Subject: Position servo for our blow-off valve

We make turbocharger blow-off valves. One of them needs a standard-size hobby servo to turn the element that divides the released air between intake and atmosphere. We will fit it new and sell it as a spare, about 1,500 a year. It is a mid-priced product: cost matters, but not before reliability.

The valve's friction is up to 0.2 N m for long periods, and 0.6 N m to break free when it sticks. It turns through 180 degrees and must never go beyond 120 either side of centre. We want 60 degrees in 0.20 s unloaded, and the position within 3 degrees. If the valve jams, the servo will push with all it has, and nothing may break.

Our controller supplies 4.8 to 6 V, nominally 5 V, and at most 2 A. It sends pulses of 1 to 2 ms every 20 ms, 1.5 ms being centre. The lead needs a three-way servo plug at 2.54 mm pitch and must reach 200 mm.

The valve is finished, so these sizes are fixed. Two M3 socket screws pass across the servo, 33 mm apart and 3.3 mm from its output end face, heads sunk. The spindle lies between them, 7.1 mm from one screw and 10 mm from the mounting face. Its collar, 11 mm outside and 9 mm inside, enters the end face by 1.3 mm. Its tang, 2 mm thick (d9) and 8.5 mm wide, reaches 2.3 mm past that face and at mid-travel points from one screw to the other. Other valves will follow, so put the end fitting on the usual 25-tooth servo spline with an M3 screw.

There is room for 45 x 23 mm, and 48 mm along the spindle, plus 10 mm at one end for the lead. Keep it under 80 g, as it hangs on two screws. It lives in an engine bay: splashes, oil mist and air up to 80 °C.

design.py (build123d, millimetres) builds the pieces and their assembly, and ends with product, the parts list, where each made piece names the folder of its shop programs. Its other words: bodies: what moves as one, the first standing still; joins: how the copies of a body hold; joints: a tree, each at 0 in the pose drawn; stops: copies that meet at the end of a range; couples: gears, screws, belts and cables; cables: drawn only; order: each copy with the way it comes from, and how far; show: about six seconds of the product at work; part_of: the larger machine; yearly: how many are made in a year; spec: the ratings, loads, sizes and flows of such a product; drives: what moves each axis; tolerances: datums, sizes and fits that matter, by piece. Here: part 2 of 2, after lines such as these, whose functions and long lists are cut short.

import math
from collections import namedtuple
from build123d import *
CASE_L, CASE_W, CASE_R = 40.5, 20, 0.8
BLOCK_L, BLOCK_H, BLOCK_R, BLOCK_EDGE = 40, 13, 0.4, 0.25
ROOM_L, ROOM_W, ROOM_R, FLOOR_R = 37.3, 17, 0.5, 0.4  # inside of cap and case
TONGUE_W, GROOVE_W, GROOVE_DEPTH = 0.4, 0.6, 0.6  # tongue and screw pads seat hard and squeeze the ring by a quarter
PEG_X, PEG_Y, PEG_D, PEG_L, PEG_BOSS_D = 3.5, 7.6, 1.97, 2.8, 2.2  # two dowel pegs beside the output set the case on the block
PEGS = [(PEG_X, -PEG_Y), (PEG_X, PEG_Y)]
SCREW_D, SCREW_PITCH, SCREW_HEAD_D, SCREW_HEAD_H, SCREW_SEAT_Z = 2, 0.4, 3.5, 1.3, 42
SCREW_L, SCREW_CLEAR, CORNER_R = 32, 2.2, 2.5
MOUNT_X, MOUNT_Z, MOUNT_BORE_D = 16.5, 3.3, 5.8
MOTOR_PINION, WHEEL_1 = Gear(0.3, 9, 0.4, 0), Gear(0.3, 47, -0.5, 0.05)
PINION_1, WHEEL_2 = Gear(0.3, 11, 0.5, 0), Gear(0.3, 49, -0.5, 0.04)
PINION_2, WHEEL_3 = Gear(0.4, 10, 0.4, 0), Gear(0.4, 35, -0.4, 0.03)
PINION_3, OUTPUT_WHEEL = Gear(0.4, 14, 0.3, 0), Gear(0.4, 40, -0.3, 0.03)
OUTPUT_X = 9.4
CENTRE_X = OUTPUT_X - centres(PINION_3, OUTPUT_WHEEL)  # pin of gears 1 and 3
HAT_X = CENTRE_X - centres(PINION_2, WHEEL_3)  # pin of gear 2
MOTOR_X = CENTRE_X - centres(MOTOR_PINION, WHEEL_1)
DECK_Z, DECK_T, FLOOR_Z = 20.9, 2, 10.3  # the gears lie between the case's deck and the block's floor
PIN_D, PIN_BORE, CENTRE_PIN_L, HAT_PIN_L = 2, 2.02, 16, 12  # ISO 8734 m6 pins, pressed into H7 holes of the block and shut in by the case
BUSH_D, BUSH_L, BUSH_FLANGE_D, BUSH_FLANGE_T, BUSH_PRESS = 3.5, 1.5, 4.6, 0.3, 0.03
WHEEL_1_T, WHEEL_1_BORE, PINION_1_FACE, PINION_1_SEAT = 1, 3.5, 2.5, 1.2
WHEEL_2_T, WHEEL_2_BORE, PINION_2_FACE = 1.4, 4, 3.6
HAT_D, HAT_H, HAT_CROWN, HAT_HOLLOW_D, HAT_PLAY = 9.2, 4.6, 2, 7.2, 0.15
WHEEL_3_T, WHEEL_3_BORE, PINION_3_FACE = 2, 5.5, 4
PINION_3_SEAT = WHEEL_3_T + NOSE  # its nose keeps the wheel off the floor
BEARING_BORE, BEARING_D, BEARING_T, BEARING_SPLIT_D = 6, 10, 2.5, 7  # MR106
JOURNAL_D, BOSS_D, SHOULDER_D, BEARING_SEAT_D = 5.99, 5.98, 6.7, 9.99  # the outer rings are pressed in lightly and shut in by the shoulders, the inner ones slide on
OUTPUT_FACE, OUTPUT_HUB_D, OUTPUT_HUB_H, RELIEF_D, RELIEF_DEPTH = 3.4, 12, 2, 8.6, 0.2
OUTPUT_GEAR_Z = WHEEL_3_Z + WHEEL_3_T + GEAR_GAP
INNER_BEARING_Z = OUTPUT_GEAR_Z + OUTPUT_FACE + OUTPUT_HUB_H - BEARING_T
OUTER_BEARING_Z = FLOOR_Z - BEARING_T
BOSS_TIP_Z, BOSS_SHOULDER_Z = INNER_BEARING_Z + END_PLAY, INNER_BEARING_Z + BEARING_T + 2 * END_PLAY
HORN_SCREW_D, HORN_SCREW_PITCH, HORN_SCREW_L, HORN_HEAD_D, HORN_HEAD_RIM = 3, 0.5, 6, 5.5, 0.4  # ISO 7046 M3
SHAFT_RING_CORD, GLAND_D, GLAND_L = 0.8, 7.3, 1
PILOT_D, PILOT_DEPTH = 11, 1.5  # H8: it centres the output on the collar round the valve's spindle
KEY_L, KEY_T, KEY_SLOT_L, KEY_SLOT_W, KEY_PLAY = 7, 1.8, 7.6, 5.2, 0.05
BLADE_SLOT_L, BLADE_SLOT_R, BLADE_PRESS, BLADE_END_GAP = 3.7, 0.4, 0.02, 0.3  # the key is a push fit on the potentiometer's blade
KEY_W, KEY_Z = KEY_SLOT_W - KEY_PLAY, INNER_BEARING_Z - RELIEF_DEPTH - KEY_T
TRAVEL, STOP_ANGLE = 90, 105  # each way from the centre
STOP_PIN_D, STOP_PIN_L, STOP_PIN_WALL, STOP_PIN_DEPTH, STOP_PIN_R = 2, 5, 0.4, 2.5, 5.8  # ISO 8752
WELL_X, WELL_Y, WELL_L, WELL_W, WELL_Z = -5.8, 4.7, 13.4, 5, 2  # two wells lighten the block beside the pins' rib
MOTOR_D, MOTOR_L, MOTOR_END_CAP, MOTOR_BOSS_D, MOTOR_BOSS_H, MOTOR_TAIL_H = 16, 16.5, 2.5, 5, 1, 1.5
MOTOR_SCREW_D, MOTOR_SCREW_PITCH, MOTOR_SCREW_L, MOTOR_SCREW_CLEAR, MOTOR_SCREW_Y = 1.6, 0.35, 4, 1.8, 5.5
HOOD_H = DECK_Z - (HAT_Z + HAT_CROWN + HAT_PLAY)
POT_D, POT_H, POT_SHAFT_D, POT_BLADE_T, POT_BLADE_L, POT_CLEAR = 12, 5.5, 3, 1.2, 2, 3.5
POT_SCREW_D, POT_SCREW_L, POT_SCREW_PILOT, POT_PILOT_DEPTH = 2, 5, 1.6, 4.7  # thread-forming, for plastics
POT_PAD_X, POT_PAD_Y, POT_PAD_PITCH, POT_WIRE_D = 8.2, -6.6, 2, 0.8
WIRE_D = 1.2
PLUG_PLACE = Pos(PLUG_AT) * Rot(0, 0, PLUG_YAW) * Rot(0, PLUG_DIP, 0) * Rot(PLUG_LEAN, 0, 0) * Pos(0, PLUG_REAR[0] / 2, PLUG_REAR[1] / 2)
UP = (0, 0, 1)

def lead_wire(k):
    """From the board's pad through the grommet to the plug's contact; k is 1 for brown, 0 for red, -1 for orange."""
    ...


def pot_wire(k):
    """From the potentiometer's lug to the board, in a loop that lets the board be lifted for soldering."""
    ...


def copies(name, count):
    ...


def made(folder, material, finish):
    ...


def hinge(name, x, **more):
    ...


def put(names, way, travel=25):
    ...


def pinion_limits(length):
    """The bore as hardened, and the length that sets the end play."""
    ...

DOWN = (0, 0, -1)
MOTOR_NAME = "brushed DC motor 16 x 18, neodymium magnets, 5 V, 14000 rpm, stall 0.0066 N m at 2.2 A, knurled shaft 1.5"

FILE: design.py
POT_NAME = "sealed servo potentiometer 12 mm, 5k linear, 220 deg"
BEARING_NAME = "ball bearing MR106, 6 x 10 x 2.5"

product = {
    "name": "Hobby servo motor with a cross-bolted mounting block",
    "yearly": 1500,
    "pieces": {
        "Block": made("block", "aluminium 6061-T6", "#2c2d31 anodised"),
        "Middle case": made("middle_case", "PBT-GF30", "#26262c plastic"),
        "Cap": made("cap", "PBT-GF30", "#26262c plastic"),
        "Case gasket": made("gasket", "silicone", "black rubber"),
        "Grommet": made("grommet", "rubber NBR", "black rubber"),
        "Motor pinion": made("motor_pinion", "brass C360", "brass"),
        "First wheel": made("wheel_1", "brass C360", "brass"),
        "First pinion": made("pinion_1", "alloy steel 42CrMo4", "steel"),
        "Second wheel": made("wheel_2", "brass C360", "brass"),
        "Second pinion": made("pinion_2", "alloy steel 42CrMo4", "steel"),
        "Third wheel": made("wheel_3", "alloy steel 42CrMo4", "steel"),
        "Third pinion": made("pinion_3", "alloy steel 42CrMo4", "steel"),
        "Output gear": made("output_gear", "stainless steel 420", "steel"),
        "Deck bush": made("deck_bush", "brass C360", "brass"),
        "Drive key": made("drive_key", "acetal (POM)", "white plastic"),
        "Valve coupling": made("valve_coupling", "brass C360", "brass"),
        "Control board": made("control_board", "FR4", "green"),
        "Motor": {"bought": MOTOR_NAME, "material": "steel", "finish": "zinc steel", "grams": 15.5,
                  "threads": [{"male": False, "d": MOTOR_SCREW_D, "pitch": MOTOR_SCREW_PITCH, "from": [0, y, 0], "to": [0, y, 3]} for y in (-MOTOR_SCREW_Y, MOTOR_SCREW_Y)]},
        "Motor shaft": {"bought": MOTOR_NAME, "material": "steel", "finish": "steel", "grams": 0.3},
        "Potentiometer": {"bought": POT_NAME, "material": "PBT-GF30", "finish": "black plastic", "grams": 1.3},
        "Potentiometer shaft": {"bought": POT_NAME, "material": "brass", "finish": "brass", "grams": 0.6},
        "Bearing inner ring": {"bought": BEARING_NAME, "material": "bearing steel", "finish": "steel", "grams": 0.2},
        "Bearing outer ring": {"bought": BEARING_NAME, "material": "bearing steel", "finish": "steel", "grams": 0.4},
        "Centre pin": {"bought": f"hardened dowel pin {PIN_D} m6 x {CENTRE_PIN_L}, steel, ISO 8734", "material": "hardened steel, 60 HRC", "finish": "ground steel", "grams": 0.39},
        "Second gear pin": {"bought": f"hardened dowel pin {PIN_D} m6 x {HAT_PIN_L}, steel, ISO 8734", "material": "hardened steel, 60 HRC", "finish": "ground steel", "grams": 0.29},
        "Stop pin": {"bought": f"slotted spring pin ISO 8752 {STOP_PIN_D} x {STOP_PIN_L}, heavy duty, 2.82 kN", "material": "spring steel", "finish": "steel", "grams": 0.07},
        "Case screw, thread lock": {"bought": f"pan head screw M2 x {SCREW_L}, JIS B 1111 head, cross recess, nickel plated", "material": "steel", "finish": "nickel", "grams": 0.75,
                                    "threads": [{"male": True, "d": SCREW_D, "pitch": SCREW_PITCH, "from": [0, 0, 8 - SCREW_L], "to": [0, 0, -SCREW_L]}]},
        "Motor screw, thread lock": {"bought": f"ISO7045 M1.6x{MOTOR_SCREW_L}"},
        "Potentiometer screw": {"bought": f"TAPPING {POT_SCREW_D}x{POT_SCREW_L}"},
        "Coupling screw, thread lock": {"bought": f"countersunk screw M3 x {HORN_SCREW_L}, ISO 7046, cross recess, A2", "material": "stainless steel 304", "finish": "steel", "grams": 0.38,
                                        "threads": [{"male": True, "d": HORN_SCREW_D, "pitch": HORN_SCREW_PITCH, "from": [0, 0, -2], "to": [0, 0, -HORN_SCREW_L]}]},
        "Shaft O-ring": {"bought": f"ORING {BEARING_BORE}x{SHAFT_RING_CORD}", "material": "rubber NBR"},
        "Plug housing": {"bought": "JR servo plug housing, 3 way, 2.54 pitch", "material": "PA6", "finish": "#26262c plastic", "grams": 0.2},
        "Plug contact": {"bought": "crimp socket contact 2.54, 3 A, gold plated", "material": "phosphor bronze", "finish": "gold", "grams": 0.08},
    },
    "bodies": {
        "frame": ["Block-1", "Middle case-1", "Cap-1"],
        "output": ["Output gear-1", "Stop pin-1", "Drive key-1", "Valve coupling-1", "Coupling screw, thread lock-1", "Potentiometer shaft-1", "Bearing outer ring-1", "Bearing inner ring-2"],
        "gear 3": ["Third pinion-1", "Third wheel-1"],
        "gear 2": ["Second pinion-1", "Second wheel-1"],
        "gear 1": ["First pinion-1", "First wheel-1"],
        "rotor": ["Motor shaft-1", "Motor pinion-1"],
    },
    "joins": [
        ["Motor pinion-1", "Motor shaft-1", "press"],
        ["First wheel-1", "First pinion-1", "press"],
        ["Second wheel-1", "Second pinion-1", "press"],
        ["Third wheel-1", "Third pinion-1", "press"],
        ["Stop pin-1", "Output gear-1", "press"],
        ["Drive key-1", "Potentiometer shaft-1", "press"],
        ["Bearing outer ring-1", "Output gear-1", "press"],
        ["Bearing outer ring-2", "Block-1", "press"],
        ["Deck bush-1", "Middle case-1", "press"],
        ["Centre pin-1", "Block-1", "press"],
        ["Second gear pin-1", "Block-1", "press"],
        ["Control board-1", "Motor-1", "solder"],
        *[[contact_name, "Plug housing-1", "snap"] for contact_name in copies("Plug contact", 3)],
    ],
    # The controller works within TRAVEL, and the bridge brakes from full speed in 6 of the 15 degrees that are left to a stop.
    "joints": [hinge("output", OUTPUT_X, range=[-STOP_ANGLE, STOP_ANGLE]), hinge("gear 3", CENTRE_X), hinge("gear 2", HAT_X), hinge("gear 1", CENTRE_X), hinge("rotor", MOTOR_X)],
    "stops": [{"joint": "output", "at": angle, "between": ["Stop pin-1", "Block-1"]} for angle in (-STOP_ANGLE, STOP_ANGLE)],
    "couples": [
        {"follows": "gear 3", "drive": "output", "ratio": -OUTPUT_WHEEL.teeth / PINION_3.teeth, "between": ["Third pinion-1", "Output gear-1"]},
        {"follows": "gear 2", "drive": "gear 3", "ratio": -WHEEL_3.teeth / PINION_2.teeth, "between": ["Second pinion-1", "Third wheel-1"]},
        {"follows": "gear 1", "drive": "gear 2", "ratio": -WHEEL_2.teeth / PINION_1.teeth, "between": ["First pinion-1", "Second wheel-1"]},
        {"follows": "rotor", "drive": "gear 1", "ratio": -WHEEL_1.teeth / MOTOR_PINION.teeth, "between": ["Motor pinion-1", "First wheel-1"]},
    ],
    # 0.003 N m per ampere x 233 x 0.7 efficiency, with 1.9 A at stall, where the board caps it, and 0.5 A lasting; with 5 V on the motor 14000 rpm / 233 is 60 degrees in 0.17 s.
    "drives": [{"joint": "output", "by": ["Motor-1", "Motor shaft-1"], "rated": 0.24, "peak": 0.93, "speed": 360, "brake": False}],
    # Supply: 4.8 to 6 V, 2 A, from the valve's controller, which has the fuse, through the plug (red, brown) to J1; cutting it stops the drive.
    # Logic rail: 3.3 V, 10 mA, from regulator U2, for controller U1 and the potentiometer.
    # Command: pulses of 1 to 2 ms at 50 Hz on the orange wire, J1 to U1.
    # Motor: at most 1.9 A, from the bridge Q1 to Q4, which brakes with both low sides on; its terminals are soldered in at M1. Its magnets must be of a grade for 120 °C.
    # Current cap: comparator U3 reads shunt R1 and turns the bridge off for a moment whenever it reaches 1.9 A, whatever U1 does.
    # Motor heat: U1 reads shunt R1, and thermistor R5 beside the motor's rear bearing.
    # Potentiometer: three wires to RV1; the wiper goes to U1's converter, and R3 pulls it out of range if it opens.
    # U1's program closes the loop, keeps centre and end points, holds the mean current to 0.5 A (less as R5 warms), and brakes before it reverses, on a lost wiper and on a falling supply.
    # It is loaded at TP1 to TP3, on the board's upper side, before the cap goes on.
    "cables": [
        *[{"d": WIRE_D, "finish": colour, "through": lead_wire(k)} for k, colour in ((1, "#6e2a1e plastic"), (0, "#e51b14 plastic"), (-1, "#ff9a0a plastic"))],
        *[{"d": POT_WIRE_D, "finish": colour, "through": pot_wire(k)} for k, colour in ((-1, "black plastic"), (0, "white plastic"), (1, "red plastic"))],
    ],
    # The train is built up in the block, one mesh at a time; the case comes down on it, led by its pegs, and the potentiometer is turned until its blade finds the key, and pushed home.
    # The pinions' bores are lapped clean after their wheels are on, and teeth, pins and seals are greased as they go in
    # The contacts are crimped and the grommet is threaded on the lead first; lead and potentiometer wires are soldered before the board goes in
    # The case screws take 0.05 N m: 125 N each, 21 MPa under the head. The coupling goes on with the servo driven to its centre, slot along the case.
    "order": [
        {"group": "motor", "steps": [{"put": ["Motor-1", "Motor shaft-1"]}, put(["Motor pinion-1"], DOWN)]},
        {"group": "gear 1", "steps": [{"put": ["First pinion-1"]}, put(["First wheel-1"], UP)]},
        {"group": "gear 2", "steps": [{"put": ["Second pinion-1"]}, put(["Second wheel-1"], UP)]},
        {"group": "gear 3", "steps": [{"put": ["Third pinion-1"]}, put(["Third wheel-1"], DOWN)]},
        {"group": "output", "steps": [{"put": ["Output gear-1"]}, put(["Stop pin-1"], DOWN), put(["Drive key-1"], UP), put(["Bearing inner ring-1", "Bearing outer ring-1"], UP)]},
        {"group": "case", "steps": [{"put": ["Middle case-1"]}, put(["Deck bush-1"], DOWN), put(["@motor"], UP), put(copies("Motor screw, thread lock", 2), DOWN),
                                    put(["Case gasket-1"], DOWN), put(["Case gasket-2"], UP)]},
        {"group": "plug", "steps": [{"put": ["Plug housing-1"]}, put(copies("Plug contact", 3), tuple(-PLUG_PLACE.x_axis.direction), 16)]},
        {"put": ["Block-1"]},
        put(["Shaft O-ring-1"], UP),
        put(["Bearing inner ring-2", "Bearing outer ring-2"], UP),
        put(["Centre pin-1", "Second gear pin-1"], UP),
        put(["@gear 3"], UP),
        put(["@output"], UP),
        put(["@gear 2"], UP),
        put(["@gear 1"], UP),
        put(["@case"], UP),
        put(["Potentiometer-1", "Potentiometer shaft-1"], UP, 30),
        put(["Potentiometer screw-1"], UP),
        put(["Control board-1"], UP),
        put(["Grommet-1"], UP),
        put(["Cap-1"], UP),
        put(copies("Case screw, thread lock", 4), UP, 40),
        put(["Valve coupling-1"], DOWN),
        put(["Coupling screw, thread lock-1"], DOWN),
        put(["@plug"], UP),
    ],
    "show": [
        {"move": {"output": TRAVEL}, "seconds": 1.2},
        {"move": {"output": -TRAVEL}, "seconds": 2.2},
        {"move": {"output": TRAVEL / 2}, "seconds": 1.6},
        {"move": {"output": 0}, "seconds": 1},
    ],
    "tolerances": {
        "Block": {"general": "ISO 2768-mK", "datums": [[0, (ROOM_W + TONGUE_W) / 2, BLOCK_H], [OUTPUT_X + BEARING_SEAT_D / 2, 0, OUTER_BEARING_Z + 1]],
                  "features": [{"at": [OUTPUT_X + BEARING_SEAT_D / 2, 0, OUTER_BEARING_Z + 1], "size": "H6"},
                               *[{"at": [x, 0, FLOOR_Z - 1], "size": "H7", "position": 0.03} for x in (CENTRE_X, HAT_X)],
                               *[{"at": [x, y, BLOCK_H - 1], "size": "H7", "position": 0.03} for x, y in PEGS],
                               {"at": [OUTPUT_X + PILOT_D / 2, 0, PILOT_DEPTH / 2], "size": "H8", "position": 0.05},
                               {"at": [0, CASE_W / 2, FLOOR_Z], "place": 0.03},
                               {"at": [WELL_X, 0, FLOOR_Z], "place": 0.03},
                               {"at": [OUTPUT_X + RELIEF_D / 2, 0, OUTER_BEARING_Z], "place": 0.03}]},
        "Middle case": {"datums": [[0, (ROOM_W + TONGUE_W) / 2, BLOCK_H - DECK_Z], [OUTPUT_X + BOSS_D / 2, 0, BOSS_TIP_Z + 1 - DECK_Z]],
                        "features": [{"at": [OUTPUT_X + BOSS_D / 2, 0, BOSS_TIP_Z + 1 - DECK_Z], "size": [-0.015, 0.015]},
                                     *[{"at": [x + PEG_D / 2, y, BLOCK_H - 1 - DECK_Z], "size": [-0.015, 0.015], "position": 0.03} for x, y in PEGS],
                                     {"at": [HAT_X, 0, 1 - HOOD_H], "size": "H8", "position": 0.04},
                                     {"at": [CENTRE_X, 0, BUSH_L / 2], "position": 0.04},
                                     {"at": [MOTOR_X, 0, DECK_T - MOTOR_BOSS_H / 2], "position": 0.1},
                                     {"at": [OUTPUT_X + (BOSS_D + SHOULDER_D) / 4, 0, BOSS_SHOULDER_Z - DECK_Z], "place": 0.04},
                                     {"at": [HAT_X - PIN_D, 0, -HOOD_H], "place": 0.07},
                                     {"at": [CENTRE_X, BUSH_D, 0], "place": 0.07}]},
        "Output gear": {"datums": [[(JOURNAL_D + SHOULDER_D) / 4, 0, FLOOR_Z - OUTPUT_GEAR_Z], [JOURNAL_D / 2, 0, FLOOR_Z - 1 - OUTPUT_GEAR_Z]],
                        "features": [{"at": [JOURNAL_D / 2, 0, FLOOR_Z - 1 - OUTPUT_GEAR_Z], "size": "h6", "ra": 0.4},
                                     {"at": [BEARING_SEAT_D / 2, 0, INNER_BEARING_Z + 1 - OUTPUT_GEAR_Z], "size": "H6", "position": 0.02},
                                     {"at": [(RELIEF_D + BEARING_SEAT_D) / 4, 0, INNER_BEARING_Z - OUTPUT_GEAR_Z], "place": 0.04},
                                     *[{"at": [0, side * KEY_SLOT_W / 2, KEY_Z + 1 - OUTPUT_GEAR_Z], "place": 0.01} for side in (-1, 1)]]},
        "First pinion": pinion_limits(PINION_1_FACE + PINION_1_SEAT),
        "Second pinion": pinion_limits(PINION_2_FACE + HAT_CROWN),
        "Third pinion": pinion_limits(PINION_3_FACE + PINION_3_SEAT),
        "Deck bush": {"datums": [[(BUSH_D + BUSH_FLANGE_D) / 4, 0, 0], [(BUSH_D + BUSH_PRESS) / 2, 0, -BUSH_L / 2]],
                      "features": [{"at": [0, 0, -BUSH_L / 2], "size": "H7", "position": 0.03}, {"at": [BUSH_D / 2, 0, BUSH_FLANGE_T], "place": 0.03}]},
        "Drive key": {"datums": [[KEY_L / 3, 0, 0], [0, -KEY_W / 2, KEY_T / 2]],
                      "features": [{"at": [0, KEY_W / 2, KEY_T / 2], "place": 0.02},
                                   *[{"at": [side * (POT_BLADE_T - BLADE_PRESS) / 2, 0, KEY_T / 2], "place": 0.01} for side in (-1, 1)]]},
    },
    "part_of": "turbocharger blow-off valve",
    "spec": {
        "grams": 65,
        "volts": 5,
        "mates": [["Block-1", f"holes {2 * MOUNT_X:g}"]],
        "loads": [{"joint": "output", "newton_metres": 0.93}],  # stall at the current cap of 1.9 A
    },
}
